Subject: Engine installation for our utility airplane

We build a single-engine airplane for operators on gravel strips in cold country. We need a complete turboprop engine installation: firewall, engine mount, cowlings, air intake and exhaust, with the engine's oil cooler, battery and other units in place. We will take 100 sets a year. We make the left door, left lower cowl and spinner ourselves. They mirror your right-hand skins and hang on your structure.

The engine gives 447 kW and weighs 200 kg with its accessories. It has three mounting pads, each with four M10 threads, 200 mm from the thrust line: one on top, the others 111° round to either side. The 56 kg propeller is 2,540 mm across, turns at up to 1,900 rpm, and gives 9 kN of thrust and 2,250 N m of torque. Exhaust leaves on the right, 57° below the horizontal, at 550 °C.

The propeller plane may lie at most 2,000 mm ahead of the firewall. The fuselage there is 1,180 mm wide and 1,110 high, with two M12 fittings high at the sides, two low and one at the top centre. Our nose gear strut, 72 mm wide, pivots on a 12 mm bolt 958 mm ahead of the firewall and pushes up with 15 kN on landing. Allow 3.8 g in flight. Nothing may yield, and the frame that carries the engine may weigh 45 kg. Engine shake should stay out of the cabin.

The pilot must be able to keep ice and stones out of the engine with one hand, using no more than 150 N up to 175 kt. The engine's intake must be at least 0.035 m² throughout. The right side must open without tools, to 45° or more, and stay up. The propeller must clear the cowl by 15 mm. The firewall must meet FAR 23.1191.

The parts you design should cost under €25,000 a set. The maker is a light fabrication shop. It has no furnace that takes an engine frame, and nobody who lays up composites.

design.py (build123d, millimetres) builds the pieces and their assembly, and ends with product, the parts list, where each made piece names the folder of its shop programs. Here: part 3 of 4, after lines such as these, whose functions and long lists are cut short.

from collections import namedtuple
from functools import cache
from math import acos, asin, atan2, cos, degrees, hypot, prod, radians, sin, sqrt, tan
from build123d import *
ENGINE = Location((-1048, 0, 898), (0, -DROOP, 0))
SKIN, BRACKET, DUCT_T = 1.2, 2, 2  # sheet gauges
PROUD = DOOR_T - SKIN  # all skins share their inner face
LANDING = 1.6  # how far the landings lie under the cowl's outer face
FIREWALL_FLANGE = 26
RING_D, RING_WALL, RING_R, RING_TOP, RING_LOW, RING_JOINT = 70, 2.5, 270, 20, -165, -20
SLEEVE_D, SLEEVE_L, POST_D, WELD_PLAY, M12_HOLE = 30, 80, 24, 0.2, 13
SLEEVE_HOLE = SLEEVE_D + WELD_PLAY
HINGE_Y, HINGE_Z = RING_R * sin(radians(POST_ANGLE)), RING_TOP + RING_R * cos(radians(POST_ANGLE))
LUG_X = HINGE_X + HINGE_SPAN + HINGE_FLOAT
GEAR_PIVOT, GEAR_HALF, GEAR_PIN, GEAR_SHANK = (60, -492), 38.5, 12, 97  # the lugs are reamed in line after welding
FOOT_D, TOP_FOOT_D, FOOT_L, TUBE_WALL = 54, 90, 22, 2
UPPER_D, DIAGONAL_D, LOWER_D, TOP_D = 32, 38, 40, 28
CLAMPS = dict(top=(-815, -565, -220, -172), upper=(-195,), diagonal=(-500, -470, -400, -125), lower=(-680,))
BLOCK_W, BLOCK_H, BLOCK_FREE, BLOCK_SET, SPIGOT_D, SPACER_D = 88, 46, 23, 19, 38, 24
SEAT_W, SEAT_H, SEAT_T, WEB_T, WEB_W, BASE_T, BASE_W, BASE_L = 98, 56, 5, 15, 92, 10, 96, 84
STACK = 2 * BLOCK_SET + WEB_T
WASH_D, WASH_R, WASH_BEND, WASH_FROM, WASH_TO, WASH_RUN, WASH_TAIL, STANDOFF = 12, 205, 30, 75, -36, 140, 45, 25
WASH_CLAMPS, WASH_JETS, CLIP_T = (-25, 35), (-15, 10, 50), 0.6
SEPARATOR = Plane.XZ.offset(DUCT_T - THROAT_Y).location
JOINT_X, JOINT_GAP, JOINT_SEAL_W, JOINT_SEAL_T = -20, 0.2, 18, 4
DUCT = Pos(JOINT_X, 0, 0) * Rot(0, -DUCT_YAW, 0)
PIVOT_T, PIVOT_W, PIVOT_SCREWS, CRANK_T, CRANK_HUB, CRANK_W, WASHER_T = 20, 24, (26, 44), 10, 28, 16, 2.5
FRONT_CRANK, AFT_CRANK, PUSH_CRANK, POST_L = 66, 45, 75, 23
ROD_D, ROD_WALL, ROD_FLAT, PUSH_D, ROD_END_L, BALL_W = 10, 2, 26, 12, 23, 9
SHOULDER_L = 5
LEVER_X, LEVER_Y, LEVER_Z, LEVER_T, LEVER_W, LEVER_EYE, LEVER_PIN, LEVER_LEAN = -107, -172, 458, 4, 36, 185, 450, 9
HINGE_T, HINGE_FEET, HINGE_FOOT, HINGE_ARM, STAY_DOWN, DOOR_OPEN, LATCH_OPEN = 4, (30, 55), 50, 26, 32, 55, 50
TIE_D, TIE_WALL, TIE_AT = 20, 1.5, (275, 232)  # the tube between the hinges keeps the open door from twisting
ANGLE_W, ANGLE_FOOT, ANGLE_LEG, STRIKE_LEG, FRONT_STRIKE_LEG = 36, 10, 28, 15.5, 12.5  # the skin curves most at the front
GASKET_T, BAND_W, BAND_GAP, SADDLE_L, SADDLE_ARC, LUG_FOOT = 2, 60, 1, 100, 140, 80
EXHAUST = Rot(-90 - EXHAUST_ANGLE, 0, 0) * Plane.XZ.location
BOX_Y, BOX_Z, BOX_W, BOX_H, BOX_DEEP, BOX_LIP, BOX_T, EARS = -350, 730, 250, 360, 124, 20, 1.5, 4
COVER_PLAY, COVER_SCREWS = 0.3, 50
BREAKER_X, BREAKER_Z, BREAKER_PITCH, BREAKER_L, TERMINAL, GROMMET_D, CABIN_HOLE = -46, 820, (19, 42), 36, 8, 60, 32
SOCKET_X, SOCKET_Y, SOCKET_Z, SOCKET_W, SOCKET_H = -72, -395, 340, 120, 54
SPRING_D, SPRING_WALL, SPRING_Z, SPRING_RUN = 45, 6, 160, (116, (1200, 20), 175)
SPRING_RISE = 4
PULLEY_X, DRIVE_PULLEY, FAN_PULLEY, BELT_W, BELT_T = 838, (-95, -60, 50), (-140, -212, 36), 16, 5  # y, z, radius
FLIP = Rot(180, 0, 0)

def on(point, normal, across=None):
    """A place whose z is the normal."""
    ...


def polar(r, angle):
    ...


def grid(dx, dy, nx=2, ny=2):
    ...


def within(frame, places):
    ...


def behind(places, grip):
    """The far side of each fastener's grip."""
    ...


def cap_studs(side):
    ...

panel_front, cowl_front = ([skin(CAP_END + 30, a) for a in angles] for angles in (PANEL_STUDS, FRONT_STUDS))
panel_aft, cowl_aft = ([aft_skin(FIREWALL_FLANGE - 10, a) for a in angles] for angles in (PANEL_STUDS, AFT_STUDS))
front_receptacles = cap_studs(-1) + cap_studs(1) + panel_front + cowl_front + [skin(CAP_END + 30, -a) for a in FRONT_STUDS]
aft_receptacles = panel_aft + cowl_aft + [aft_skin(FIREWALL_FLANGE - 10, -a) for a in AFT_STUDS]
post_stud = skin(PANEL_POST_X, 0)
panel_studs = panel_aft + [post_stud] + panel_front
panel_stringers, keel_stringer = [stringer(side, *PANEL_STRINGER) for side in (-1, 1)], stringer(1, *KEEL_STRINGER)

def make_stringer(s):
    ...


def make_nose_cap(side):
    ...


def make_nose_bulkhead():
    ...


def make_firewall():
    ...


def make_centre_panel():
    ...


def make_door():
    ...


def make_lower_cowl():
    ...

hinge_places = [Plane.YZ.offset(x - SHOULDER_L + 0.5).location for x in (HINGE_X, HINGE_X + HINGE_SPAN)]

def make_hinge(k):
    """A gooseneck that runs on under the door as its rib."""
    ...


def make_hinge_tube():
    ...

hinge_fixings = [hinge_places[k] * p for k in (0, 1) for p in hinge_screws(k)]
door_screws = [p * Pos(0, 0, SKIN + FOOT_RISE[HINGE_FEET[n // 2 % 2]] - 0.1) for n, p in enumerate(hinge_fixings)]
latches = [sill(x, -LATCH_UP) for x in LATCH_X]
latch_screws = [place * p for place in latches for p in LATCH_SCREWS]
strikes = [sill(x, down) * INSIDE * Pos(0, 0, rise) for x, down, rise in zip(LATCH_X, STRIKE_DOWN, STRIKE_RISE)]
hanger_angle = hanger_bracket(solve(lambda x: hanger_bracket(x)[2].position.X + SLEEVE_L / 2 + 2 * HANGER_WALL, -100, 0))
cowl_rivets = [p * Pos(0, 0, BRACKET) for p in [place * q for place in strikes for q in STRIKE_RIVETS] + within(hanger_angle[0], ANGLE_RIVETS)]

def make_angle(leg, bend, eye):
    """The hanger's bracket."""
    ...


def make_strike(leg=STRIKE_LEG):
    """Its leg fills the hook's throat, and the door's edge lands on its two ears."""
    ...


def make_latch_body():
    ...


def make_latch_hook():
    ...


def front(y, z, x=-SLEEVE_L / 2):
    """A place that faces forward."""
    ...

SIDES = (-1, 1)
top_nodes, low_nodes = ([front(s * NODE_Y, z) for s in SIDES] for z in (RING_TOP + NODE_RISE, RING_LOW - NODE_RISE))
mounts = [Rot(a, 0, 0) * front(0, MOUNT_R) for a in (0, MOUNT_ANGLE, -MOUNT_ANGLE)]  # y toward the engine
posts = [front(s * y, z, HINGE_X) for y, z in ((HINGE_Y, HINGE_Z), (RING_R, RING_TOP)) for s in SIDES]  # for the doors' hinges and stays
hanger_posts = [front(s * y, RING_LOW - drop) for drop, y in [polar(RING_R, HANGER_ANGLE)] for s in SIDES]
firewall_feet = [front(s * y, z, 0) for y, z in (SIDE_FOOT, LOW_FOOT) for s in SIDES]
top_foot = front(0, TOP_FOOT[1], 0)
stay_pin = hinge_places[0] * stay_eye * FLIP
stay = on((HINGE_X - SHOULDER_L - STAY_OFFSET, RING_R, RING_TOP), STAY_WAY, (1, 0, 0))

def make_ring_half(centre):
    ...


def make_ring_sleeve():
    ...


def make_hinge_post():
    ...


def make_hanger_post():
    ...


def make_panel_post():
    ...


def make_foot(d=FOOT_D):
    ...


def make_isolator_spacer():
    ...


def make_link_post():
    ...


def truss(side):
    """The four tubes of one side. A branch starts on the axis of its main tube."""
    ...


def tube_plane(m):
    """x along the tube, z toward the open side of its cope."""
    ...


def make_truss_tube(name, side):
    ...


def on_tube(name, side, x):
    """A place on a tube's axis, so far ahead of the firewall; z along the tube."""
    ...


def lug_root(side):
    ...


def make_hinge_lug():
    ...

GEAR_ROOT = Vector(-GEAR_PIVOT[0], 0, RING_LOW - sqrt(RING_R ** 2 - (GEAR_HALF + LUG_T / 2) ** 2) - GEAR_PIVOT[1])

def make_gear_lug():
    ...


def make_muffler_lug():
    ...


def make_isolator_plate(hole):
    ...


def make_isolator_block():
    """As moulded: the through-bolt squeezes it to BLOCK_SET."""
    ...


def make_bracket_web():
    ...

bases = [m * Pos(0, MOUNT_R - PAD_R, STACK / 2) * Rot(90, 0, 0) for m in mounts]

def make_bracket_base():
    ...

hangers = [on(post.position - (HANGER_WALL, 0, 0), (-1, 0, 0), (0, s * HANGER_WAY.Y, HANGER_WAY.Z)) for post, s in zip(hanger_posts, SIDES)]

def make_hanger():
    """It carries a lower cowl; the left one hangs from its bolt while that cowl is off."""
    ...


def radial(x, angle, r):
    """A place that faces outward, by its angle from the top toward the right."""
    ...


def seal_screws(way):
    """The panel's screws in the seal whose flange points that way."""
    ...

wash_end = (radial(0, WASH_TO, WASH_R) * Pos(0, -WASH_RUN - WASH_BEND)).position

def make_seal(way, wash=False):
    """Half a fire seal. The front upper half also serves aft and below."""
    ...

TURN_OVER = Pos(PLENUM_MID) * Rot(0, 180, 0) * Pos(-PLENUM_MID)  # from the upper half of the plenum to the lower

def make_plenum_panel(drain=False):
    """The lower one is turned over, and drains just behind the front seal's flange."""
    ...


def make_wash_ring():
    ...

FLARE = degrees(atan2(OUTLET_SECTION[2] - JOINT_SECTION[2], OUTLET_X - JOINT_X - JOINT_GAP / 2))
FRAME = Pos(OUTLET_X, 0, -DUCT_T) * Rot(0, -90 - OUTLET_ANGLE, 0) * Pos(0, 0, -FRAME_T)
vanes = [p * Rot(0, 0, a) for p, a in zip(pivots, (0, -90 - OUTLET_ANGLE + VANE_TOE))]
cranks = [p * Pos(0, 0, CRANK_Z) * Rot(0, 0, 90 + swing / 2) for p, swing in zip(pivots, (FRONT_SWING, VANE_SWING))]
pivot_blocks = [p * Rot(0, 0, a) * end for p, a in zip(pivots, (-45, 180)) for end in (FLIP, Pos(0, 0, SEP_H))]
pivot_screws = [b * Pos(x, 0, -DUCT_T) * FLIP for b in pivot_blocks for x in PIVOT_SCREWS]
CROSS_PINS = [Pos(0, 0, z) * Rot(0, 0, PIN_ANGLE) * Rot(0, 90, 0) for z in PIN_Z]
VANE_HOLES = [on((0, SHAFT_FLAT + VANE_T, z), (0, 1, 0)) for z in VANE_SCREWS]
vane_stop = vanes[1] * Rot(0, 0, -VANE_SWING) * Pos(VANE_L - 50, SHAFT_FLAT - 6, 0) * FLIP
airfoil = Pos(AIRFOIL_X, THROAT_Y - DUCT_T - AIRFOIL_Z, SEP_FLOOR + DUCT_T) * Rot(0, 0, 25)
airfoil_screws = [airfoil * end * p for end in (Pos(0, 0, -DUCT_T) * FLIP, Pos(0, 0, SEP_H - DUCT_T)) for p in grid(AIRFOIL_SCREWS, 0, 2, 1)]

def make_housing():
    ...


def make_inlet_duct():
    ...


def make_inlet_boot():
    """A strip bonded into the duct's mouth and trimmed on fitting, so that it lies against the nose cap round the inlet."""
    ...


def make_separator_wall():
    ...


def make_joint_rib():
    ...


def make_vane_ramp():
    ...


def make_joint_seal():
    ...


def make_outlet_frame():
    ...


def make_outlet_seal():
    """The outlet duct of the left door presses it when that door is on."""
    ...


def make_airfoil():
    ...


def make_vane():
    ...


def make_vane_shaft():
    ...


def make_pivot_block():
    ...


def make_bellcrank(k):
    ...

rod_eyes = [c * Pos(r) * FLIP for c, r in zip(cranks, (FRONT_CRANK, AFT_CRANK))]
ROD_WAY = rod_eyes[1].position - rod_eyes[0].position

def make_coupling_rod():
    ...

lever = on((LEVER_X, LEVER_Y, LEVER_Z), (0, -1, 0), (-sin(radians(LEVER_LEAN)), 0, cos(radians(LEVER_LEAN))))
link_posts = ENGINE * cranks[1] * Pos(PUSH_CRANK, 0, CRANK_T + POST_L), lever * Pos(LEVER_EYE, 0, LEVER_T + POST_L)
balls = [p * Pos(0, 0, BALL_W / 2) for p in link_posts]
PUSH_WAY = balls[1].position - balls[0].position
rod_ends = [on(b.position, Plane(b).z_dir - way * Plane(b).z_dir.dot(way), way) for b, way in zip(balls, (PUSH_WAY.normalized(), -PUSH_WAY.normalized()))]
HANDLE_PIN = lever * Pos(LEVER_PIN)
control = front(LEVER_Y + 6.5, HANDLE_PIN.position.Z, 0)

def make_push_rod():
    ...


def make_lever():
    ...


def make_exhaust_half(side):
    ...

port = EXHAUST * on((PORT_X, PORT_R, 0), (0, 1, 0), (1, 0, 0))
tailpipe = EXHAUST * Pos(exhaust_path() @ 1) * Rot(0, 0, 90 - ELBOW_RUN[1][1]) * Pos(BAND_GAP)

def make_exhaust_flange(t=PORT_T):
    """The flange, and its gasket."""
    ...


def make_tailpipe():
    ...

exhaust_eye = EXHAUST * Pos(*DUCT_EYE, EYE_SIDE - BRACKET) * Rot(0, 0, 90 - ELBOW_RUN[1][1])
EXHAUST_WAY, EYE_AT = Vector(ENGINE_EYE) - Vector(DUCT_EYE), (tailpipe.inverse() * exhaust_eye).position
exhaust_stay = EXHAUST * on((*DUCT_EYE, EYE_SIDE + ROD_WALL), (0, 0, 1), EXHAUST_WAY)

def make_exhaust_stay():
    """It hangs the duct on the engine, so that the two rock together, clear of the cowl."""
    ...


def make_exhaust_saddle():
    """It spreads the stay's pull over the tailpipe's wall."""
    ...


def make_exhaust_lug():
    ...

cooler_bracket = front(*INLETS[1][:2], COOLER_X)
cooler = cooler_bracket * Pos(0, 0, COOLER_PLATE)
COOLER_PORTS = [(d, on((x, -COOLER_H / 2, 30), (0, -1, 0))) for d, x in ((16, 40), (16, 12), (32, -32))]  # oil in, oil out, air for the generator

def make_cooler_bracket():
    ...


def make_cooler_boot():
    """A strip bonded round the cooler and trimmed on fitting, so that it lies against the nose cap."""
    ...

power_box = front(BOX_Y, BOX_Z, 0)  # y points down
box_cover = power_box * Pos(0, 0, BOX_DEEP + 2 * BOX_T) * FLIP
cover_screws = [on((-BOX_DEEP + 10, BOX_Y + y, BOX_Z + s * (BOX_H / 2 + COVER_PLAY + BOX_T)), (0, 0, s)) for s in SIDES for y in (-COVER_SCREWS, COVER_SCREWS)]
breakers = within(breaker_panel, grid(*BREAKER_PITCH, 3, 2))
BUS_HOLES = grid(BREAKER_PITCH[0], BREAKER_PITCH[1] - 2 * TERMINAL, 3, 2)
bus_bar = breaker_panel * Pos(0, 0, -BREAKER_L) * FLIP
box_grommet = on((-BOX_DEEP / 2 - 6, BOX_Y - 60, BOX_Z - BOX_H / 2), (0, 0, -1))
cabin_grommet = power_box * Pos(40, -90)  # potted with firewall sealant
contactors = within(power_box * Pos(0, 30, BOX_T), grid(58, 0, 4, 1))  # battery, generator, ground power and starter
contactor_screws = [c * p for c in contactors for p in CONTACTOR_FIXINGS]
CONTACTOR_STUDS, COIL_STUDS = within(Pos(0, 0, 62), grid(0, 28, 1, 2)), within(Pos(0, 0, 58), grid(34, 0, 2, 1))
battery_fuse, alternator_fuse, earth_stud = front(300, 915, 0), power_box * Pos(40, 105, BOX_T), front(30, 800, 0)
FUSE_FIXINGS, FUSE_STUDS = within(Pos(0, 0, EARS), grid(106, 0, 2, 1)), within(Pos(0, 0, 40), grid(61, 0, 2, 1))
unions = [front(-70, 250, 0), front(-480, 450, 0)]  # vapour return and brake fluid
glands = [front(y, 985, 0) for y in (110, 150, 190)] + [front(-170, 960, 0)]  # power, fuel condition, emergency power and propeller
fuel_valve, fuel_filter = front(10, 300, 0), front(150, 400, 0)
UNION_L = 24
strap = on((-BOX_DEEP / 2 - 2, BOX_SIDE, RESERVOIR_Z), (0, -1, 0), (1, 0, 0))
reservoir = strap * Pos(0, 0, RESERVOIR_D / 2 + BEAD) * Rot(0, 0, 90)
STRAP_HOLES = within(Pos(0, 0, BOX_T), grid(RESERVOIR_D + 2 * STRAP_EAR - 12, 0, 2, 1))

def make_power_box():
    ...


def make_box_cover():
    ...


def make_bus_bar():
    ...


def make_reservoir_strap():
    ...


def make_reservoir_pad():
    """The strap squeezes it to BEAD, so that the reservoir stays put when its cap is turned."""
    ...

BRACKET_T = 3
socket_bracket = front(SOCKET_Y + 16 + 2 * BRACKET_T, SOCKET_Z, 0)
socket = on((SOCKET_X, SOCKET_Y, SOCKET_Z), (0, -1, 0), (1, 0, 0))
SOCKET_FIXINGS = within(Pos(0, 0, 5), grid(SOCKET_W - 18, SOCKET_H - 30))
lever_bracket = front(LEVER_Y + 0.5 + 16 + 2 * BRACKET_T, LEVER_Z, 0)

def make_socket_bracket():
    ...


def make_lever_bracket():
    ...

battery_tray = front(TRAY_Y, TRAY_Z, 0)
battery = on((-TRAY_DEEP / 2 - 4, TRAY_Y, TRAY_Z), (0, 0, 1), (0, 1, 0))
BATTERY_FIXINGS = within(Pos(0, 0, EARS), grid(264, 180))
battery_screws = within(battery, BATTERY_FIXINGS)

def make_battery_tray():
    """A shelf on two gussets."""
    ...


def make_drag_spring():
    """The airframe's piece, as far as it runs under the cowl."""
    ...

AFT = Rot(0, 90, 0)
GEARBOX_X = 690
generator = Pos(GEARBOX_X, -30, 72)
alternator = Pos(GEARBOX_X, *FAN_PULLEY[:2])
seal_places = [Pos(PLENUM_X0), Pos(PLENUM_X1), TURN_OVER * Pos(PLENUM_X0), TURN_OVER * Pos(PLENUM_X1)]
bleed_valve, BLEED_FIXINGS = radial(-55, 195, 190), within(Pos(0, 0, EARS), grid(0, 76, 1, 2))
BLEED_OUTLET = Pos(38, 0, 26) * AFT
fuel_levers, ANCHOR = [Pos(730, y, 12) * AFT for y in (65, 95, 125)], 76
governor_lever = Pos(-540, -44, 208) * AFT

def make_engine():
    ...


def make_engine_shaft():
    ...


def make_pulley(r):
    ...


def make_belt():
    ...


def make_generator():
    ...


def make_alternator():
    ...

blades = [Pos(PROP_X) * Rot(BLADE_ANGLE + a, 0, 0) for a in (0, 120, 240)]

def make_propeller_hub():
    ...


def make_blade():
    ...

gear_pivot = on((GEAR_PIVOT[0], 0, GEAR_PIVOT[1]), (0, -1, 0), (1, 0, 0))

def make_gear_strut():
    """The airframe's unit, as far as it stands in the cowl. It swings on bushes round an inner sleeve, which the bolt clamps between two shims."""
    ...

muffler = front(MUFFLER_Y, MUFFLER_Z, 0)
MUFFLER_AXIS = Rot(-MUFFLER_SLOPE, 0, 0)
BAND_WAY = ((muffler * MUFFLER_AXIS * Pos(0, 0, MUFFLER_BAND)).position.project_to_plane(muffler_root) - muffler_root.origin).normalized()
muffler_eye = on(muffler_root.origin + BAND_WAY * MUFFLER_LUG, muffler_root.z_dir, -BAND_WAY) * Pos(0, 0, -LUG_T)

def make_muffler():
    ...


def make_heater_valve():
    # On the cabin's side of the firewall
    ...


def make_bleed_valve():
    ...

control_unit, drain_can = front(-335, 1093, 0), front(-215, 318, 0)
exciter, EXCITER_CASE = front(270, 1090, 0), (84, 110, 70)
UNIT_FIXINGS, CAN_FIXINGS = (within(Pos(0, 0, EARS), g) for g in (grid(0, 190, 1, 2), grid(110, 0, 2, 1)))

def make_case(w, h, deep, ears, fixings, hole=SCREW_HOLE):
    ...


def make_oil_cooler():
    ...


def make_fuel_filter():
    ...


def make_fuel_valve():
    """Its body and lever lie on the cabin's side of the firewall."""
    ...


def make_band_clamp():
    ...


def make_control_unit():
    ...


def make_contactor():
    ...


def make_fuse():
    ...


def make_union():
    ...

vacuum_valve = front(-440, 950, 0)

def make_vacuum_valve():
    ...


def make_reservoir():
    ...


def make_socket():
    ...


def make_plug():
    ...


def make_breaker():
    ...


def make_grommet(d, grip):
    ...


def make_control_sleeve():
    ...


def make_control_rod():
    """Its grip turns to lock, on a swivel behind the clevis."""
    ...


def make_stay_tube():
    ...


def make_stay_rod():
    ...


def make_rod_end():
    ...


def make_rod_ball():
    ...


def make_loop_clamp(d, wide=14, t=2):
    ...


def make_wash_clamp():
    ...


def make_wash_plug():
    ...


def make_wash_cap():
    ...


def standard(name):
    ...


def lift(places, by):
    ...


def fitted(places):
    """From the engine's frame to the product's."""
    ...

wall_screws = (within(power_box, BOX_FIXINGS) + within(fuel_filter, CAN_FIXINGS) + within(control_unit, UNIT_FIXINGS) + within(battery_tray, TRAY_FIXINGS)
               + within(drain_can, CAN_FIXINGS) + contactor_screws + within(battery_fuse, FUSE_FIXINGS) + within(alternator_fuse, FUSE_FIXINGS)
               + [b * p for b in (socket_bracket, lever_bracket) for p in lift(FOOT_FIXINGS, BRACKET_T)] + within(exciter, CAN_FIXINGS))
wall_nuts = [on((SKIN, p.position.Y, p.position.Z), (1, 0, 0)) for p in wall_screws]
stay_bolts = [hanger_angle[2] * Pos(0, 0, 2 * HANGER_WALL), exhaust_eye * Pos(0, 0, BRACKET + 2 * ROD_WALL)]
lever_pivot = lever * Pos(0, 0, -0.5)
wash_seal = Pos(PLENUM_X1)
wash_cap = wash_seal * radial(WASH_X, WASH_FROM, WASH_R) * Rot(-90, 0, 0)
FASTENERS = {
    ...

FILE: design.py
    "Cowl rivet": ("RIVET 4x4.3", fitted(cowl_rivets)),
    "Airfoil screw": ("ISO7045 M5x12", fitted(airfoil_screws)),
    "Pivot screw": ("ISO7045 M5x30", fitted(pivot_screws)),
    "Pivot nut": ("ISO7040 M5", fitted(behind(pivot_screws, DUCT_T + PIVOT_T))),
    "Vane screw": ("ISO7045 M4x10", fitted([v * p for v in vanes for p in VANE_HOLES])),
    "Shaft washer": ("ISO7089 M12", fitted(lift(pivot_blocks, PIVOT_T))),
    "Cross pin": ("spring pin ISO8752 4x28", fitted([v * p * Pos(0, 0, -14) for v in vanes for p in CROSS_PINS])),
    "Stop bolt": ("ISO4017 M6x35", fitted([vane_stop])),
    "Stop nut": ("ISO7040 M6", fitted(behind([vane_stop], DUCT_T + POST_L))),
    "Link pin": ("shoulder screw, thread M5, shoulder 6x5", fitted(rod_eyes) + [HANDLE_PIN * Pos(0, 0, -0.5)]),
    "Ball bolt": ("ISO4017 M6x45", lift(link_posts, BALL_W)),
    "Ball nut": ("ISO7040 M6", behind(link_posts[1:], POST_L + LEVER_T)),
    "Hinge pin": ("shoulder screw, thread M8, shoulder 10x5", fitted([posts[1], posts[3], stay_pin]) + [lever_pivot]),

    "Aft hinge pin": ("shoulder screw, thread M8, shoulder 10x10", fitted([front(HINGE_Y, HINGE_Z, LUG_X)])),
    "Jam nut": ("ISO4035 M6", [end * Pos(ROD_END_L) * AFT * FLIP for end in rod_ends]),  # the rod ends set the rigging, 4 mm either way
    "Pin nut": ("ISO7040 M8", fitted(behind([stay_pin], HINGE_T)) + behind([lever_pivot], BRACKET_T)),
    "Cowl stud": ("ISO7045 M5x10", fitted(panel_studs + lift(cowl_front + cowl_aft, PROUD) + cap_studs(-1) + cap_studs(1))),
    "Receptacle": ("CLINCH M5", fitted(behind(front_receptacles + aft_receptacles, LANDING + SKIN))),

    "Door screw": ("ISO7045 M5x16", fitted(lift(door_screws, PROUD))),
    "Latch screw": ("ISO7045 M5x10", fitted(lift(latch_screws, PROUD))),
    "Door nut": ("ISO7040 M5", fitted(behind(hinge_fixings, HINGE_T))),
    "Stay bolt": ("ISO4017 M6x16", fitted(stay_bolts)),
    "Stay nut": ("ISO7040 M6", fitted(behind([hanger_angle[2]], BRACKET))),
    "Exhaust nut": ("all-metal lock nut ISO7042, stainless, M6", fitted(behind([exhaust_eye], 0))),
    "Firewall screw": ("ISO7045 M5x10", wall_screws),
    "Firewall nut": ("CLINCH M5", wall_nuts),
    "Box screw": ("ISO7045 M5x8", cover_screws + within(strap, STRAP_HOLES)),
    "Box nut": ("CLINCH M5", behind(lift(cover_screws, -COVER_PLAY) + within(strap, STRAP_HOLES), 2 * BOX_T)),
    "Battery screw": ("ISO7045 M5x12", battery_screws),
    "Tray nut": ("CLINCH M5", behind(battery_screws, EARS + BRACKET_T)),
    "Socket screw": ("ISO7045 M5x12", within(socket, SOCKET_FIXINGS)),
    "Socket nut": ("CLINCH M5", behind(within(socket, SOCKET_FIXINGS), 5 + BRACKET_T)),
    "Breaker nut": ("panel nut M10x0.75", lift(breakers, BOX_T)),
    "Bus screw": ("ISO7045 M4x8", within(bus_bar, lift(BUS_HOLES, BRACKET))),
    "Bulkhead nut": ("ISO4035 M16x1.5", [control, fuel_valve] + behind([vacuum_valve, *unions, *glands], SKIN)),
    "Earth stud": ("ISO4017 M10x25", behind([earth_stud], SKIN)),
    "Earth nut": ("ISO4035 M10", [earth_stud]),  # the cable lugs and their lock nut go on top
}


def copies(piece, places):
    return [place * piece for place in places]


def hardware(name):
    size, places = FASTENERS[name]
    return copies(standard(size), places)


# ---- Wiring and hoses
# They end in lugs and swaged fittings, and clips hold them along the truss and the firewall

def point(*at):
    return (ENGINE * Pos(*at)).position


def cable(d, finish, *route, body="frame"):
    at = [Vector(p) for p in route]
    return {"d": d, "finish": finish, "through": [[body, list(p), list((b - a).normalized())] for a, p, b in zip(at[:1] + at, at, at[1:] + at[-1:])]}


def lead(terminal, out=25):
    """A cable's end on a terminal, and a point off its face."""
    return terminal.position, (terminal * Pos(0, 0, out)).position


def wire(d, start, end, *via, finish="white plastic"):
    return cable(d, finish, *lead(start), *via, *lead(end)[::-1])


def into_box(k, r=19):
    """Through the power box's grommet, side by side."""
    return [(box_grommet * Pos(*polar(r, 40 * k), z)).position for z in (45, 0, -40)]


def into_cabin(k, r=9):
    return [(cabin_grommet * Pos(*polar(r, 32 * k), z)).position for z in (45, 15, -20)]


def beside(route, *by):
    return [Vector(p) + by for p in route]


UNDER_ENGINE = point(100, -20, -270), point(480, 0, -285), (-250, 0, 630)


def wiring():
    """Each supply reaches the bus through its contactor or fuse. All return to the earth stud, the engine by a strap across its isolators.
    The battery's and the ground cart's coils draw on their own supply, and a switch in the cabin earths them.
    The control unit works the starter's and the generator's coils, by the generator's speed, voltage and current."""
    studs, coils = ([c * p for c in contactors for p in places] for places in (CONTACTOR_STUDS, COIL_STUDS))
    bus, earth = within(bus_bar, lift(BUS_HOLES, BRACKET + 3)), earth_stud * Pos(0, 0, 20)
    loads = [b * Pos(0, TERMINAL * (-1) ** (k + 1), -BREAKER_L) * FLIP for k, b in enumerate(breakers)]
    main_fuse, standby_fuse = within(battery_fuse, FUSE_STUDS), within(alternator_fuse, FUSE_STUDS)
    cells = within(battery * Pos(0, -40, 220), grid(120, 0, 2, 1))
    output, sense, start, minus = fitted(within(generator * Pos(110, 0, 91), grid(36, 30)))
    diodes = fitted(within(alternator * Pos(72, -94, 30) * Rot(90, 0, 0), grid(14, 0, 3, 1)))  # output, field, earth
    unit = within(control_unit * on((0, 80, 34), (0, 1, 0), (1, 0, 0)), grid(16, 0, 6, 1))
    solenoid = fitted(within(bleed_valve * Pos(0, 0, 80), grid(0, 14, 1, 2)))
    spark = within(exciter * on((0, EXCITER_CASE[1] / 2, 34), (0, 1, 0), (1, 0, 0)), grid(24, 0, 2, 1))  # switched in the cabin, and earth
    pins = within(socket * on((0, SOCKET_H / 2, 26), (0, 1, 0), (1, 0, 0)), grid(20, 0, 2, 1))
    cart = within(socket * on((0, -128, 26), (0, -1, 0), (1, 0, 0)), grid(32, 0, 2, 1))
    over = point(470, -30, 200), (-520, -55, 1230), (-344, -62, 1245), (-250, -250, 1185)
    down = (-165, -375, 1040), (-160, -380, 930), (-165, -405, 690), (-178, -410, 520), (-140, -410, 480)
    round_the_truss = (-315, -345, 785), (-262, -442, 890), (-200, -462, 915), *beside(down[2:], -14, 0, 0)
    up_the_box = (-100, -400, 680), (-95, -350, 790)

    def from_unit(k):
        return (-135, -360 + 5 * k, 955), *beside(down[2:], 0, 24 + 5 * k, 0), *into_box(1.5 * k, 7)

    return [
        wire(12, cells[1], main_fuse[1], (-92, 360, 915)),
        wire(12, main_fuse[0], studs[1], (-70, 200, 900), (-55, 120, 750), (-40, 60, 670), (-30, -120, 625), (-30, -210, 520), (-45, -320, 475), *into_box(0)),
        wire(12, cells[0], earth, (-100, 200, 900), (-80, 110, 850)),
        wire(12, output, studs[3], (-215, -200, 1115), *beside(down, 0, 12, 0), *into_box(1)),
        wire(12, start, studs[7], (-200, -200, 1115), *beside(down, 13, 12, 0), *into_box(7), (-100, -330, 640)),
        wire(12, minus, earth, (-130, 30, 1110), (-70, 50, 930)),
        wire(12, pins[0], studs[5], (-98, -420, 465), *into_box(2)),
        wire(12, pins[1], earth, (-50, -350, 420), (-20, -230, 405), (-25, -60, 400), (-25, 50, 470), (-22, 80, 640), finish="grey plastic"),
        wire(8, ENGINE * Pos(GEARBOX_X, 10, -60) * AFT, earth, (-130, 15, 860), finish="copper"),  # bonding strap
        *(wire(12, studs[k], studs[k + 2]) for k in (0, 2, 4)),  # the starting current passes the breakers by
        *(wire(8, studs[2 * k], bus[2 * k]) for k in range(3)),
        wire(8, diodes[0], standby_fuse[0], *round_the_truss, *into_box(3), finish="black rubber"),
        wire(8, standby_fuse[1], studs[4], (-100, -290, 680)),
        cable(3.5, "black rubber", *lead(diodes[1]), *beside(round_the_truss, 0, -6, 0), *into_box(4), *up_the_box, *into_cabin(6)),  # switched from a breaker
        wire(8, diodes[2], ENGINE * Pos(GEARBOX_X, -150, -40) * AFT, (-280, -250, 830), finish="black rubber"),
        wire(3.5, unit[0], loads[2], *from_unit(0), (-100, -405, 710)),
        *(wire(2, unit[k], coils[4 * k - 2], *from_unit(k), (-100, -480 + 100 * k, 660)) for k in (1, 2)),
        cable(3.5, "white plastic", *lead(unit[3]), *from_unit(3), *up_the_box, *into_cabin(7)),  # start and generator switches
        wire(2, unit[4], earth, (-30, -230, 950), (-12, -165, 945), (-25, -60, 890)),
        wire(5, unit[5], sense, (-120, -270, 1000), (-200, -160, 1110)),  # field and sensing cores
        *(cable(3.5, "white plastic", *lead(load), *into_cabin(k)) for k, load in enumerate(loads)),
        *(wire(2, coils[k], studs[k + 1]) for k in (0, 4)),
        *(cable(2, "white plastic", *lead(coils[k + 1]), (-75, -325, 790), *into_cabin(8 + k // 4)) for k in (0, 4)),
        *(wire(2, coils[k + 1], contactor_screws[k + 1] * Pos(0, 0, 4), (contactors[k // 2] * Pos(17, 40, 66)).position) for k in (2, 6)),
        cable(2, "white plastic", *lead(solenoid[0]), *UNDER_ENGINE, (-40, -110, 605), (-30, -200, 510), (-45, -320, 462),
            *into_box(8), *up_the_box, *into_cabin(10)),
        wire(2, solenoid[1], earth, *beside(UNDER_ENGINE, 0, 5, 0), (-100, 20, 720)),
        cable(2, "white plastic", *lead(spark[0]), (-20, 215, 950), (-16, 100, 830), (-16, -60, 690), (-16, -200, 530), (-30, -300, 470),
            *into_box(7.5, 23), *up_the_box, *into_cabin(6, 4)),
        wire(2, spark[1], earth, (-40, 225, 945), (-40, 120, 850)),
        *(cable(6, "white plastic", *beside(over, 8 * k, 0, 6 * k), *beside(down, 8 * k, -12, 0), *into_box(5 + k), (-100, -390, 690), *end)
            for k, end in enumerate((lead(loads[4])[::-1], into_cabin(0, 0)))),  # engine harness
        *(cable(11, "white plastic", *lead(post, 30), post.position + (6 * k + 4, 0, -70), body="plug") for k, post in enumerate(cart))]


def controls():
    """Push-pull cables from the cabin's quadrant to the fuel control's three levers and to the propeller governor."""
    to_governor = ((-470, -110, 205), (-380, -150, 185), (-210, -178, 180), (0, -165, 150), (90, -225, 176),
                   (280, -256, 162), (460, -280, 148), (560, -266, 90), (610, -250, -40), (690, -215, -75), (840, -205, -8))
    routes = [[(ENGINE * eye * Pos(0, 0, z)).position for z in (0, ANCHOR - 10, ANCHOR + 10, ANCHOR + 35)] for eye in fuel_levers]
    routes.append([(ENGINE * governor_lever).position, *(point(*p) for p in to_governor)])
    return [cable(8, "black rubber", *route, *(p.position for z in (60, 25, -25, -60) for p in lift([gland], z))) for route, gland in zip(routes, glands)]


def hoses():
    igniters = (((-182, -196, 118), (-130, -205, 128), (-85, -190, 140), (-20, -165, 118), (52, -195, 30), (60, -150, -130), (60, 0, -198), (60, 150, -130),
                 (58, 205, 20), (66, 222, 110)), ((-182, 208, 97), (-150, 225, 112), (-70, 190, 128), (20, 180, 128)))
    to_exciter = [point(*p) for p in ((110, 228, 140), (450, 236, 138), (800, 265, 140))]
    outlets = within(exciter * Pos(0, 0, EXCITER_CASE[2]), grid(0, -30, 1, 2))
    drain = point(580, -110, -262), (-500, -170, 610), (-560, -230, 575), (-454, -270, 530), (-327, -260, 435), (-170, -240, 340), (-90, -230, 325)
    aft_of_the_engine = (-330, -55, 670), (-262, -120, 600), (-244, -150, 480), (-200, -160, 380)
    right_side = [point(*p) for p in ((-470, 330, 105), (-300, 340, 95), (-100, 345, 80), (100, 340, 60), (400, 305, 20))]
    oil_in, oil_out, blast = (ENGINE * cooler * place * Pos(0, 0, 14) for _, place in COOLER_PORTS)
    outlet, nipples = ENGINE * bleed_valve * BLEED_OUTLET, lift(unions, UNION_L)
    return [
        *(cable(8, "black rubber", *(point(*p) for p in route), *beside(to_exciter, 0, 0, 10 * k), *lead(outlets[k], 40)[::-1]) for k, route in enumerate(igniters)),
        # The breather and the drain can's overflow fall to the keel, and end outside the cowl
        cable(22, "black rubber", *lead(ENGINE * radial(600, -25, 230), 14), point(635, -108, 238), point(668, -60, 222), point(690, 10, 215), point(745, 110, 200),
            point(740, 260, 185), point(700, 320, 90), point(690, 300, -100), (-290, 215, 520), (-200, 70, 310), (-160, 42, 220), (-145, 42, 160)),
        cable(8, "#a0a0a0 rubber", *lead(drain_can * Pos(45, -24, 30) * AFT), (-40, -100, 322), (-80, -10, 285), (-110, 42, 235), (-115, 42, 160)),
        cable(28, "stainless steel", *lead(muffler * MUFFLER_AXIS * Pos(0, 0, 790), 20), (-838, -65, 368), (-856, -65, 440), (-880, -65, 570), point(60, -60, -262),
            *lead(outlet)[::-1]),  # bleed air, in corrugated metal
        cable(8, "stainless steel", *lead(ENGINE * bleed_valve * Pos(22, 20, 10) * AFT), *beside(UNDER_ENGINE, 0, 14, 0), (-60, -30, 720),
            (-22, -100, 890), (-12, -160, 936), (-30, -300, 935), *lead(vacuum_valve * Pos(15, 0, 40) * AFT)[::-1]),  # air for the vacuum ejector, from ahead of the valve
        *(cable(8, "#a0a0a0 rubber", *beside(drain, 0, k, -k)) for k in (0, 8)),
        cable(7, "light grey plastic", point(40, -120, -135), point(60, -190, -300), (-612, -290, 480), (-353, -300, 410), (-191, -300, 380), (-70, -250, 385),
            (-50, -230, 355)),  # burner drain
        cable(13, "#8c8c8c rubber", point(690, -50, -240), *aft_of_the_engine, (-140, -185, 330), (-90, -195, 318)),  # seal drain
        cable(10, "black rubber", *lead(reservoir * on((-30, 0, 0), (-1, 0, 0))), (-66, -495, 475), *lead(nipples[1])[::-1]),  # brake fluid
        # Fuel goes by the shut-off valve and the filter to the engine's fuel heater; vapour returns from the fuel control
        wire(13, fuel_valve * Pos(0, 0, UNION_L), fuel_filter * Pos(-35, 0, 46) * AFT * FLIP, (-65, 40, 360), finish="#8c8c8c rubber"),
        wire(13, fuel_filter * Pos(0, 0, 84), ENGINE * Pos(650, 70, 205) * AFT, (-170, 140, 480), (-280, 140, 680),
            point(720, 175, -60), point(712, 160, 70), point(700, 105, 185), finish="#8c8c8c rubber"),
        wire(13, ENGINE * Pos(720, 70, -145) * FLIP, nipples[0], *beside(aft_of_the_engine, 30, 0, 0), (-95, -140, 280), finish="#8c8c8c rubber"),
        # Oil goes from the scavenge pumps through the cooler to the engine's tank
        cable(16, "black rubber", *lead(oil_in, 20), *right_side, point(560, 240, -90), point(645, 90, -195), point(655, 25, -200)),
        cable(16, "black rubber", *lead(oil_out, 20), *beside(right_side, 0, -20, 0), point(540, 250, 0), point(595, 205, 0), point(595, 170, 0)),
        cable(32, "#a0a0a0 rubber", *lead(blast, 30), point(-470, 285, 135), *beside(right_side[1:], 0, 0, 45), point(600, 262, 95),
            point(780, 200, 100), point(845, 100, 76), point(845, 36, 72))]  # blast tube


if __name__ == "__main__":
    separator = ENGINE * SEPARATOR
    tubes = {(name, s): tube_plane(m).location for s in SIDES for name, m in truss(s).items()}
    webs = lift(mounts, BLOCK_SET)
    clamps = {name: [on_tube(name, -1, x) * Rot(0, 0, 90 * (name == "top")) for x in stations] for name, stations in CLAMPS.items()}
    assembly = Compound(children=[
        Location() * make_firewall(),  # Firewall-1
        tubes["lower", -1] * make_truss_tube("lower", -1),  # Left lower tube-1
        tubes["lower", 1] * make_truss_tube("lower", 1),  # Right lower tube-1
        tubes["diagonal", -1] * make_truss_tube("diagonal", -1),  # Left diagonal tube-1
        tubes["diagonal", 1] * make_truss_tube("diagonal", 1),  # Right diagonal tube-1
        tubes["upper", -1] * make_truss_tube("upper", -1),  # Left upper tube-1
        tubes["upper", 1] * make_truss_tube("upper", 1),  # Right upper tube-1
        tubes["top", -1] * make_truss_tube("top", -1),  # Left top tube-1
        tubes["top", 1] * make_truss_tube("top", 1),  # Right top tube-1
        *copies(make_foot(), lift(firewall_feet, FOOT_L) + fitted(lift(top_nodes + low_nodes, -SLEEVE_L))),  # Truss foot
        top_foot * Pos(0, 0, FOOT_L) * make_foot(TOP_FOOT_D),  # Top foot-1
        *copies(make_hinge_lug(), fitted([on((LUG_X, s * HINGE_Y, HINGE_Z), (1, 0, 0), lug_root(s)) for s in SIDES])),  # Hinge lug
        muffler_eye * make_muffler_lug(),  # Muffler lug-1
        ENGINE * make_ring_half(RING_TOP),  # Upper ring-1
        ENGINE * make_ring_half(RING_LOW),  # Lower ring-1
        *copies(make_ring_sleeve(), fitted(top_nodes + low_nodes + mounts)),  # Ring sleeve
        *copies(make_hinge_post(), fitted(posts)),  # Hinge post
        *copies(make_hanger_post(), fitted(hanger_posts)),  # Hanger post
        ENGINE * post_stud * Pos(0, 0, -SKIN - 0.05) * make_panel_post(),  # Panel post-1
        *copies(make_gear_lug(), fitted([on((GEAR_PIVOT[0], s * GEAR_HALF, GEAR_PIVOT[1]), (0, s, 0), GEAR_ROOT) for s in SIDES])),  # Gear lug
        *copies(make_isolator_plate(SLEEVE_HOLE), fitted(lift(mounts, -SEAT_T))),  # Isolator seat
        *copies(make_isolator_plate(M12_HOLE), fitted(lift(mounts, STACK))),  # Isolator cap
        *copies(make_isolator_block(), fitted(behind(webs, 0) + lift(webs, WEB_T))),  # Isolator block
        *copies(make_isolator_spacer(), fitted(lift(mounts, STACK))),  # Isolator spacer
        *copies(make_bracket_web(), fitted(webs)),  # Bracket web
        *copies(make_bracket_base(), fitted(bases)),  # Bracket base
        *copies(make_hanger(), fitted(hangers)),  # Hanger
        ENGINE * make_engine(),  # Engine-1
        ENGINE * make_engine_shaft(),  # Engine shaft-1

        ENGINE * Pos(PULLEY_X, *DRIVE_PULLEY[:2]) * make_pulley(DRIVE_PULLEY[2]),  # Drive pulley-1
        ENGINE * make_propeller_hub(),  # Propeller hub-1
        *copies(make_blade(), fitted(blades)),  # Propeller blade
        ENGINE * generator * make_generator(),  # Starter generator-1
        ENGINE * alternator * make_alternator(),  # Alternator-1
        ENGINE * Pos(PULLEY_X, *FAN_PULLEY[:2]) * make_pulley(FAN_PULLEY[2]),  # Alternator pulley-1
        ENGINE * Pos(PULLEY_X) * make_belt(),  # Belt-1
        ENGINE * bleed_valve * make_bleed_valve(),  # Bleed valve-1
        ENGINE * cooler_bracket * make_cooler_bracket(),  # Cooler bracket-1
        ENGINE * cooler * make_oil_cooler(),  # Oil cooler-1
        ENGINE * cooler * make_cooler_boot(),  # Cooler boot-1
        *copies(make_seal(1), fitted(seal_places[::2])),  # Fire seal

        ENGINE * seal_places[1] * make_seal(-1, wash=True),  # Upper aft fire seal-1
        ENGINE * seal_places[3] * make_seal(-1),  # Lower front fire seal-1
        ENGINE * make_plenum_panel(),  # Plenum panel-1
        ENGINE * TURN_OVER * make_plenum_panel(drain=True),  # Lower plenum panel-1
        ENGINE * wash_seal * make_wash_ring(),  # Wash ring-1
        *copies(make_wash_clamp(), fitted([wash_seal * radial(-STANDOFF, a, WASH_R + 16) * on((0, 0, 0), (-1, 0, 0), (0, 0, -1)) for a in WASH_CLAMPS])),  # Wash clamp
        ENGINE * wash_seal * on(wash_end + (WASH_TAIL, 0, 0), (1, 0, 0), (0, -1, 0)) * make_wash_plug(),  # Wash plug-1
        ENGINE * wash_cap * make_wash_cap(),  # Wash cap-1
        separator * make_separator_wall(),  # Separator wall-1
        separator * make_housing(),  # Separator housing-1
        separator * DUCT * make_inlet_duct(),  # Inlet duct-1
        separator * DUCT * make_inlet_boot(),  # Inlet boot-1
        separator * DUCT * make_vane_ramp(),  # Vane ramp-1
        separator * Pos(JOINT_X + JOINT_GAP / 2) * make_joint_rib(),  # Joint rib-1
        separator * Pos(JOINT_X) * make_joint_seal(),  # Joint seal-1
        separator * FRAME * make_outlet_frame(),  # Outlet frame-1
        separator * FRAME * make_outlet_seal(),  # Outlet seal-1
        ENGINE * airfoil * make_airfoil(),  # Airfoil-1
        *copies(make_vane(), fitted(vanes)),  # Vane
        *copies(make_vane_shaft(), fitted(vanes)),  # Vane shaft
        *copies(make_pivot_block(), fitted(pivot_blocks)),  # Pivot block
        ENGINE * cranks[0] * make_bellcrank(0),  # Front bellcrank-1
        ENGINE * cranks[1] * make_bellcrank(1),  # Aft bellcrank-1
        ENGINE * on(rod_eyes[0].position - (0, 0, SHOULDER_L / 2), (0, 0, 1), ROD_WAY) * make_coupling_rod(),  # Coupling rod-1
        *copies(make_link_post(), [*link_posts, *fitted(behind([vane_stop], DUCT_T + POST_L))]),  # Link post
        *copies(make_rod_ball(), balls),  # Rod end ball
        *copies(make_rod_end(), rod_ends),  # Rod end
        on(balls[0].position, PUSH_WAY) * Pos(0, 0, ROD_END_L) * make_push_rod(),  # Push rod-1
        lever * make_lever(),  # Lever-1
        lever_bracket * make_lever_bracket(),  # Lever bracket-1
        control * make_control_sleeve(),  # Control sleeve-1
        control * make_control_rod(),  # Control handle-1
        ENGINE * make_nose_cap(-1),  # Left nose cap-1
        ENGINE * make_nose_cap(1),  # Right nose cap-1
        ENGINE * make_nose_bulkhead(),  # Nose bulkhead-1
        ENGINE * make_centre_panel(),  # Centre panel-1
        *copies(make_stringer(panel_stringers[1]), fitted([s.place for s in panel_stringers])),  # Panel stringer
        ENGINE * keel_stringer.place * make_stringer(keel_stringer),  # Keel stringer-1
        ENGINE * make_door(),  # Right door-1
        ENGINE * make_lower_cowl(),  # Lower cowl-1
        ENGINE * hinge_places[0] * make_hinge(0),  # Front hinge-1
        ENGINE * hinge_places[1] * make_hinge(1),  # Aft hinge-1
        ENGINE * hinge_places[0] * Pos(*TIE_AT, HINGE_T) * make_hinge_tube(),  # Hinge tube-1
        ENGINE * stay * make_stay_tube(),  # Stay tube-1
        ENGINE * stay * make_stay_rod(),  # Stay rod-1
        *copies(make_latch_body(), fitted(latches)),  # Latch body
        *copies(make_latch_hook(), fitted(latches)),  # Latch hook
        ENGINE * strikes[0] * make_strike(FRONT_STRIKE_LEG),  # Front strike-1
        *copies(make_strike(), fitted(strikes[1:])),  # Strike
        ENGINE * hanger_angle[0] * make_angle(ANGLE_LEG, hanger_angle[1], 6.6),  # Hanger bracket-1
        ENGINE * exhaust_stay * make_exhaust_stay(),  # Exhaust stay-1
        ENGINE * EXHAUST * make_exhaust_half(1),  # Outer exhaust half-1
        ENGINE * EXHAUST * make_exhaust_half(-1),  # Inner exhaust half-1
        ENGINE * port * make_exhaust_flange(GASKET_T),  # Exhaust gasket-1
        ENGINE * port * Pos(0, 0, GASKET_T) * make_exhaust_flange(),  # Exhaust flange-1
        ENGINE * tailpipe * FLIP * make_tailpipe(),  # Tailpipe-1
        ENGINE * tailpipe * make_band_clamp(),  # Band clamp-1
        ENGINE * tailpipe * Pos(EYE_AT.X) * make_exhaust_saddle(),  # Exhaust saddle-1
        ENGINE * exhaust_eye * make_exhaust_lug(),  # Exhaust lug-1
        power_box * make_power_box(),  # Power box-1
        box_cover * make_box_cover(),  # Box cover-1
        *copies(make_breaker(), breakers),  # Breaker
        bus_bar * make_bus_bar(),  # Bus bar-1
        box_grommet * make_grommet(GROMMET_D, BOX_T),  # Box grommet-1
        cabin_grommet * make_grommet(CABIN_HOLE, SKIN),  # Cabin grommet-1
        reservoir * make_reservoir(),  # Brake reservoir-1
        strap * make_reservoir_pad(),  # Reservoir pad-1
        strap * make_reservoir_strap(),  # Reservoir strap-1
        control_unit * make_control_unit(),  # Control unit-1
        battery_tray * make_battery_tray(),  # Battery tray-1
        battery * make_case(240, 250, 220, (284, 200), BATTERY_FIXINGS),  # Battery-1
        drain_can * make_case(90, 70, 90, (126, 24), CAN_FIXINGS),  # Drain can-1
        exciter * make_case(*EXCITER_CASE, (126, 24), CAN_FIXINGS),  # Ignition exciter-1
        *copies(make_contactor(), contactors),  # Contactor
        battery_fuse * make_fuse(),  # Battery fuse-1
        alternator_fuse * make_fuse(),  # Alternator fuse-1
        *copies(make_union(), unions),  # Union
        *copies(make_union(), glands),  # Control gland
        fuel_valve * make_fuel_valve(),  # Fuel valve-1
        fuel_filter * make_fuel_filter(),  # Fuel filter-1
        vacuum_valve * make_vacuum_valve(),  # Vacuum valve-1
        socket_bracket * make_socket_bracket(),  # Socket bracket-1
        socket * make_socket(),  # Ground socket-1
        socket * make_plug(),  # Ground plug-1
        muffler * make_muffler(),  # Heater muffler-1
        muffler * Pos(0, 0, -SKIN) * FLIP * make_heater_valve(),  # Heater valve-1
        ENGINE * gear_pivot * make_gear_strut(),  # Gear strut-1
        on((FIREWALL_FLANGE - 1.5, 0, SPRING_Z), (0, -1, 0), (-1, 0, 0)) * Rot(0, 0, -SPRING_RISE) * make_drag_spring(),  # Drag spring-1
        *copies(make_loop_clamp(TOP_D), clamps["top"]),  # Top clamp
        *copies(make_loop_clamp(UPPER_D), clamps["upper"]),  # Upper clamp
        *copies(make_loop_clamp(DIAGONAL_D), clamps["diagonal"]),  # Diagonal clamp
        *copies(make_loop_clamp(LOWER_D), clamps["lower"]),  # Lower clamp
        *hardware("Firewall bolt"),  # Firewall bolt
        *hardware("Firewall washer"),  # Firewall washer
        *hardware("Ring bolt"),  # Ring bolt
        *hardware("Ring washer"),  # Ring washer
        *hardware("Hanger bolt"),  # Hanger bolt
        *hardware("Isolator bolt"),  # Isolator bolt
        *hardware("Isolator washer"),  # Isolator washer
        *hardware("Isolator nut"),  # Isolator nut
        *hardware("Dowel"),  # Dowel
        *hardware("Bracket bolt"),  # Bracket bolt
        *hardware("Seal bolt"),  # Seal bolt
        *hardware("Port bolt"),  # Port bolt
        *hardware("Valve bolt"),  # Valve bolt
        *hardware("Cooler screw"),  # Cooler screw
        *hardware("Accessory bolt"),  # Accessory bolt
        *hardware("Propeller bolt"),  # Propeller bolt
        *hardware("Propeller washer"),  # Propeller washer
        *hardware("Gear bolt"),  # Gear bolt
        *hardware("Gear washer"),  # Gear washer
        *hardware("Gear nut"),  # Gear nut
        *hardware("Muffler bolt"),  # Muffler bolt
        *hardware("Muffler nut"),  # Muffler nut
        *hardware("Muffler screw"),  # Muffler screw
        *hardware("Plenum screw"),  # Plenum screw
        *hardware("Plenum nut"),  # Plenum nut
        *hardware("Standoff"),  # Standoff
        *hardware("Wash screw"),  # Wash screw
        *hardware("Throat bolt"),  # Throat bolt
        *hardware("Throat nut"),  # Throat nut
        *hardware("Wall nut"),  # Wall nut
        *hardware("Duct rivet"),  # Duct rivet
        *hardware("Ramp rivet"),  # Ramp rivet
        *hardware("Stringer rivet"),  # Stringer rivet
        *hardware("Keel rivet"),  # Keel rivet
        *hardware("Cowl rivet"),  # Cowl rivet
        *hardware("Airfoil screw"),  # Airfoil screw
        *hardware("Pivot screw"),  # Pivot screw
        *hardware("Pivot nut"),  # Pivot nut
        *hardware("Vane screw"),  # Vane screw
        *hardware("Shaft washer"),  # Shaft washer
        *hardware("Cross pin"),  # Cross pin
        *hardware("Stop bolt"),  # Stop bolt
        *hardware("Stop nut"),  # Stop nut
        *hardware("Link pin"),  # Link pin
        *hardware("Ball bolt"),  # Ball bolt
        *hardware("Ball nut"),  # Ball nut
        *hardware("Hinge pin"),  # Hinge pin
        *hardware("Aft hinge pin"),  # Aft hinge pin
        *hardware("Jam nut"),  # Jam nut
        *hardware("Latch screw"),  # Latch screw
        *hardware("Exhaust nut"),  # Exhaust nut
        *hardware("Earth stud"),  # Earth stud
        *hardware("Earth nut"),  # Earth nut
        *hardware("Pin nut"),  # Pin nut
        *hardware("Cowl stud"),  # Cowl stud
        *hardware("Receptacle"),  # Receptacle
        *hardware("Door screw"),  # Door screw
        *hardware("Door nut"),  # Door nut
        *hardware("Stay bolt"),  # Stay bolt
        *hardware("Stay nut"),  # Stay nut
        *hardware("Firewall screw"),  # Firewall screw
        *hardware("Firewall nut"),  # Firewall nut
        *hardware("Box screw"),  # Box screw
        *hardware("Box nut"),  # Box nut
        *hardware("Battery screw"),  # Battery screw
        *hardware("Tray nut"),  # Tray nut
        *hardware("Socket screw"),  # Socket screw
        *hardware("Socket nut"),  # Socket nut
        *hardware("Breaker nut"),  # Breaker nut
        *hardware("Bus screw"),  # Bus screw
        *hardware("Bulkhead nut"),  # Bulkhead nut
    ])

    def names(piece, *numbers):
        """Copies of a piece; all of them, if it is a fastener and none is picked."""
        return [f"{piece}-{k}" for k in numbers or range(1, len(FASTENERS[piece][1]) + 1)]

    def way(*along):
        return list((ENGINE * Pos(*along)).position - ENGINE.position)

    def axis(place):
        return list(Plane(place).z_dir)

    def put(pieces, along=None, travel=60, then=()):
        """then: further moves on the way out."""
        step = {"put": [p if p[0] == "@" or p[-1].isdigit() else p + "-1" for p in pieces.split(", ")]}
        if then:
            return step | {"path": [list(Vector(along) * travel), *map(list, then)]}
        return step | ({"from": list(along), "travel": travel} if along else {})

    def fit(piece, *numbers, travel=None, then=lambda place: ()):
        """Each fastener goes in along its own axis."""
        size, places = FASTENERS[piece]
        travel = travel or 10 - standard(size).bounding_box().min.Z
        return [put(name, axis(place), travel, then(place)) for name in names(piece, *numbers) for place in [places[int(name.split("-")[1]) - 1]]]

    def outward(place, by):
        """Away from the thrust line."""
        at = (ENGINE.inverse() * place).position
        return way(*Vector(0, at.Y, at.Z).normalized() * by)

    def out_of_the_dish(place):
        """A propeller bolt's way from behind the spinner bulkhead, with the nose caps off."""
        return [outward(place, 60), way(20, 0, 0), way(0, 0, 500 if outward(place, 1)[2] > -0.1 else -500)]

    def group(name, *steps):
        return {"group": name, "steps": list(steps)}

    def made(material, finish, *pieces):
        return {p: {"folder": p.lower().replace(" ", "_"), "material": material, "finish": finish} for p in pieces}

    def bought(name, finish, *pieces, **more):
        return {p: {"bought": name, "finish": finish, **more} for p in pieces}

    def threads(d, pitch, deep, places, male=False):
        return [{"male": male, "d": d, "pitch": pitch, "from": list(p.position), "to": list((p * Pos(0, 0, -deep)).position)} for p in places]

    STEEL, ALLOY_STEEL = "structural steel S355", "alloy steel 42CrMo4"
    SHEET, STAINLESS = "aluminium 5052-H32", "stainless steel 304"
    SIDE_NAMES = {-1: "Left", 1: "Right"}
    AHEAD, BACK, UP, DOWN, LEFT, RIGHT = way(-1, 0, 0), way(1, 0, 0), way(0, 0, 1), way(0, 0, -1), [0, -1, 0], [0, 1, 0]
    FRONT = [-1, 0, 0]
    seals = ["Fire seal-1", "Upper aft fire seal-1", "Fire seal-2", "Lower front fire seal-1"]
    welds = [("Upper ring-1", "Lower ring-1"), ("Outer exhaust half-1", "Inner exhaust half-1"), ("Outer exhaust half-1", "Exhaust flange-1"),
        ("Inner exhaust half-1", "Exhaust flange-1"), ("Tailpipe-1", "Exhaust saddle-1"), ("Exhaust saddle-1", "Exhaust lug-1"),
        *((f"{piece}-1", "Separator housing-1") for piece in ("Outlet frame", "Joint rib", "Inlet duct")),
        ("Muffler lug-1", "Left lower tube-1"), ("Panel post-1", "Upper ring-1"), ("Hinge tube-1", "Front hinge-1"), ("Hinge tube-1", "Aft hinge-1")]
    for k, side in enumerate(SIDE_NAMES.values(), 1):
        lower, diagonal, upper, top = (f"{side} {name} tube-1" for name in truss(1))
        welds += [(top, "Top foot-1"), (top, upper), (top, f"Hinge lug-{k}"), (upper, diagonal), (upper, f"Truss foot-{k + 4}"), (diagonal, lower),
            (diagonal, f"Truss foot-{k}"),
                  (lower, f"Truss foot-{k + 2}"), (lower, f"Truss foot-{k + 6}"), (f"Hinge post-{k}", "Upper ring-1"), (f"Hinge post-{k + 2}", "Upper ring-1"),
                  (f"Gear lug-{k}", "Lower ring-1"), (f"Hanger post-{k}", "Lower ring-1")]
    welds += [(f"Ring sleeve-{k}", "Upper ring-1" if k in (1, 2, 5) else "Lower ring-1") for k in range(1, 8)]
    welds += [pair for k in (1, 2, 3) for pair in ((f"Isolator seat-{k}", "Lower ring-1" if k > 1 else "Upper ring-1"), (f"Bracket web-{k}", f"Bracket base-{k}"))]
    clinched = [*zip(names("Plenum nut"), (seal for seal in seals for _ in seal_screws(1))),
                *zip(names("Receptacle"), ["Nose bulkhead-1"] * len(front_receptacles) + ["Firewall-1"] * len(aft_receptacles)),
                *((nut, sheet + "-1") for kind, sheet in (("Firewall nut", "Firewall"), ("Box nut", "Power box"), ("Socket nut", "Socket bracket"),
                    ("Wall nut", "Separator wall"), ("Tray nut", "Battery tray"), ("Standoff", "Upper aft fire seal")) for nut in names(kind))]

    def hinge(body, on_body, place, **more):
        return {"name": body, "type": "hinge", "on": on_body, "moves": body, "at": list(place.position), "axis": axis(place), **more}

    def with_nuts(sheet):
        """A sheet with its clinch nuts pressed in."""
        return [put(sheet), *(step for nut, host in clinched if host == sheet
            for step in fit(nut.split("-")[0], int(nut.split("-")[1]), travel=30 if "Standoff" in nut else 6))]

    def span(first, count):
        return range(first, first + count)

    def truss_side(s):
        k, name = (s + 3) // 2, SIDE_NAMES[s]
        return [put(f"{name} top tube", FRONT), put(f"Hinge lug-{k}", way(*-lug_root(s).normalized())),
                *(put(f"{name} {main} tube", axis(tubes[branch, s])) for branch, main in (("top", "upper"), ("upper", "diagonal"), ("diagonal", "lower"))),
                put(f"Truss foot-{k}, Truss foot-{k + 2}", [1, 0, 0]), put(f"Truss foot-{k + 4}, Truss foot-{k + 6}", AHEAD)]

    def isolator(k):
        out = axis(ENGINE * bases[k - 1])
        return [group(f"bracket {k}", put(f"Bracket base-{k}"), put(f"Bracket web-{k}", out), *fit("Dowel", 2 * k - 1, 2 * k, travel=40)), put(f"@bracket {k}", out),
            *fit("Bracket bolt", *span(4 * k - 3, 4)),
                put(f"Isolator block-{k}", BACK, 30), put(f"Isolator spacer-{k}", BACK, 70), put(f"Isolator block-{k + 3}", AHEAD, 35)]

    def vane(k):
        return [put(f"Pivot block-{2 * k - 1}", DOWN), put(f"Pivot block-{2 * k}", UP), *fit("Pivot screw", *span(4 * k - 3, 4)),
                *fit("Pivot nut", *span(4 * k - 3, 4)), put(f"Vane shaft-{k}", UP, 560),
                put(f"Vane-{k}", (Plane(ENGINE * vanes[0]).y_dir, -Plane(ENGINE * vanes[1]).x_dir)[k - 1], 200), *fit("Vane screw", *span(6 * k - 5, 6)),
                *fit("Shaft washer", 2 * k - 1, 2 * k, travel=25),
                put(("Front", "Aft")[k - 1] + " bellcrank", DOWN), *fit("Cross pin", 2 * k - 1, 2 * k, travel=35)]

    def every(piece, count):
        return ", ".join(names(piece, *span(1, count)))

    angles = zip(["Front strike", *names("Strike", 1, 2), "Hanger bracket"], [*strikes, hanger_angle[0]])
    weldments = [
        group("truss", put("Top foot"), *truss_side(-1), *truss_side(1), put("Muffler lug", BAND_WAY)),
        group("ring", put("Upper ring"), put("Lower ring", DOWN), put(every("Ring sleeve", 7), AHEAD, 90), put(every("Hinge post", 4), AHEAD, 90),
              put(every("Hanger post", 2), AHEAD, 90), put("Panel post", UP), put(every("Isolator seat", 3), AHEAD),
              put(every("Gear lug", 2), way(*-GEAR_ROOT.normalized()))),
        group("hinges", put("Front hinge"), put("Hinge tube", BACK), put("Aft hinge", BACK)),
        group("elbow", put("Inner exhaust half"), put("Outer exhaust half", axis(ENGINE * EXHAUST)), put("Exhaust flange", axis(ENGINE * port * FLIP))),
        group("tailpipe", put("Tailpipe"), *(put(piece, -Plane(ENGINE * tailpipe).y_dir) for piece in ("Exhaust saddle", "Exhaust lug"))),
        group("shell", put("Separator housing"), put("Outlet frame", way(1, -tan(radians(FLARE)), 0)), put("Joint rib", RIGHT, 200), put("Inlet duct", AHEAD))]
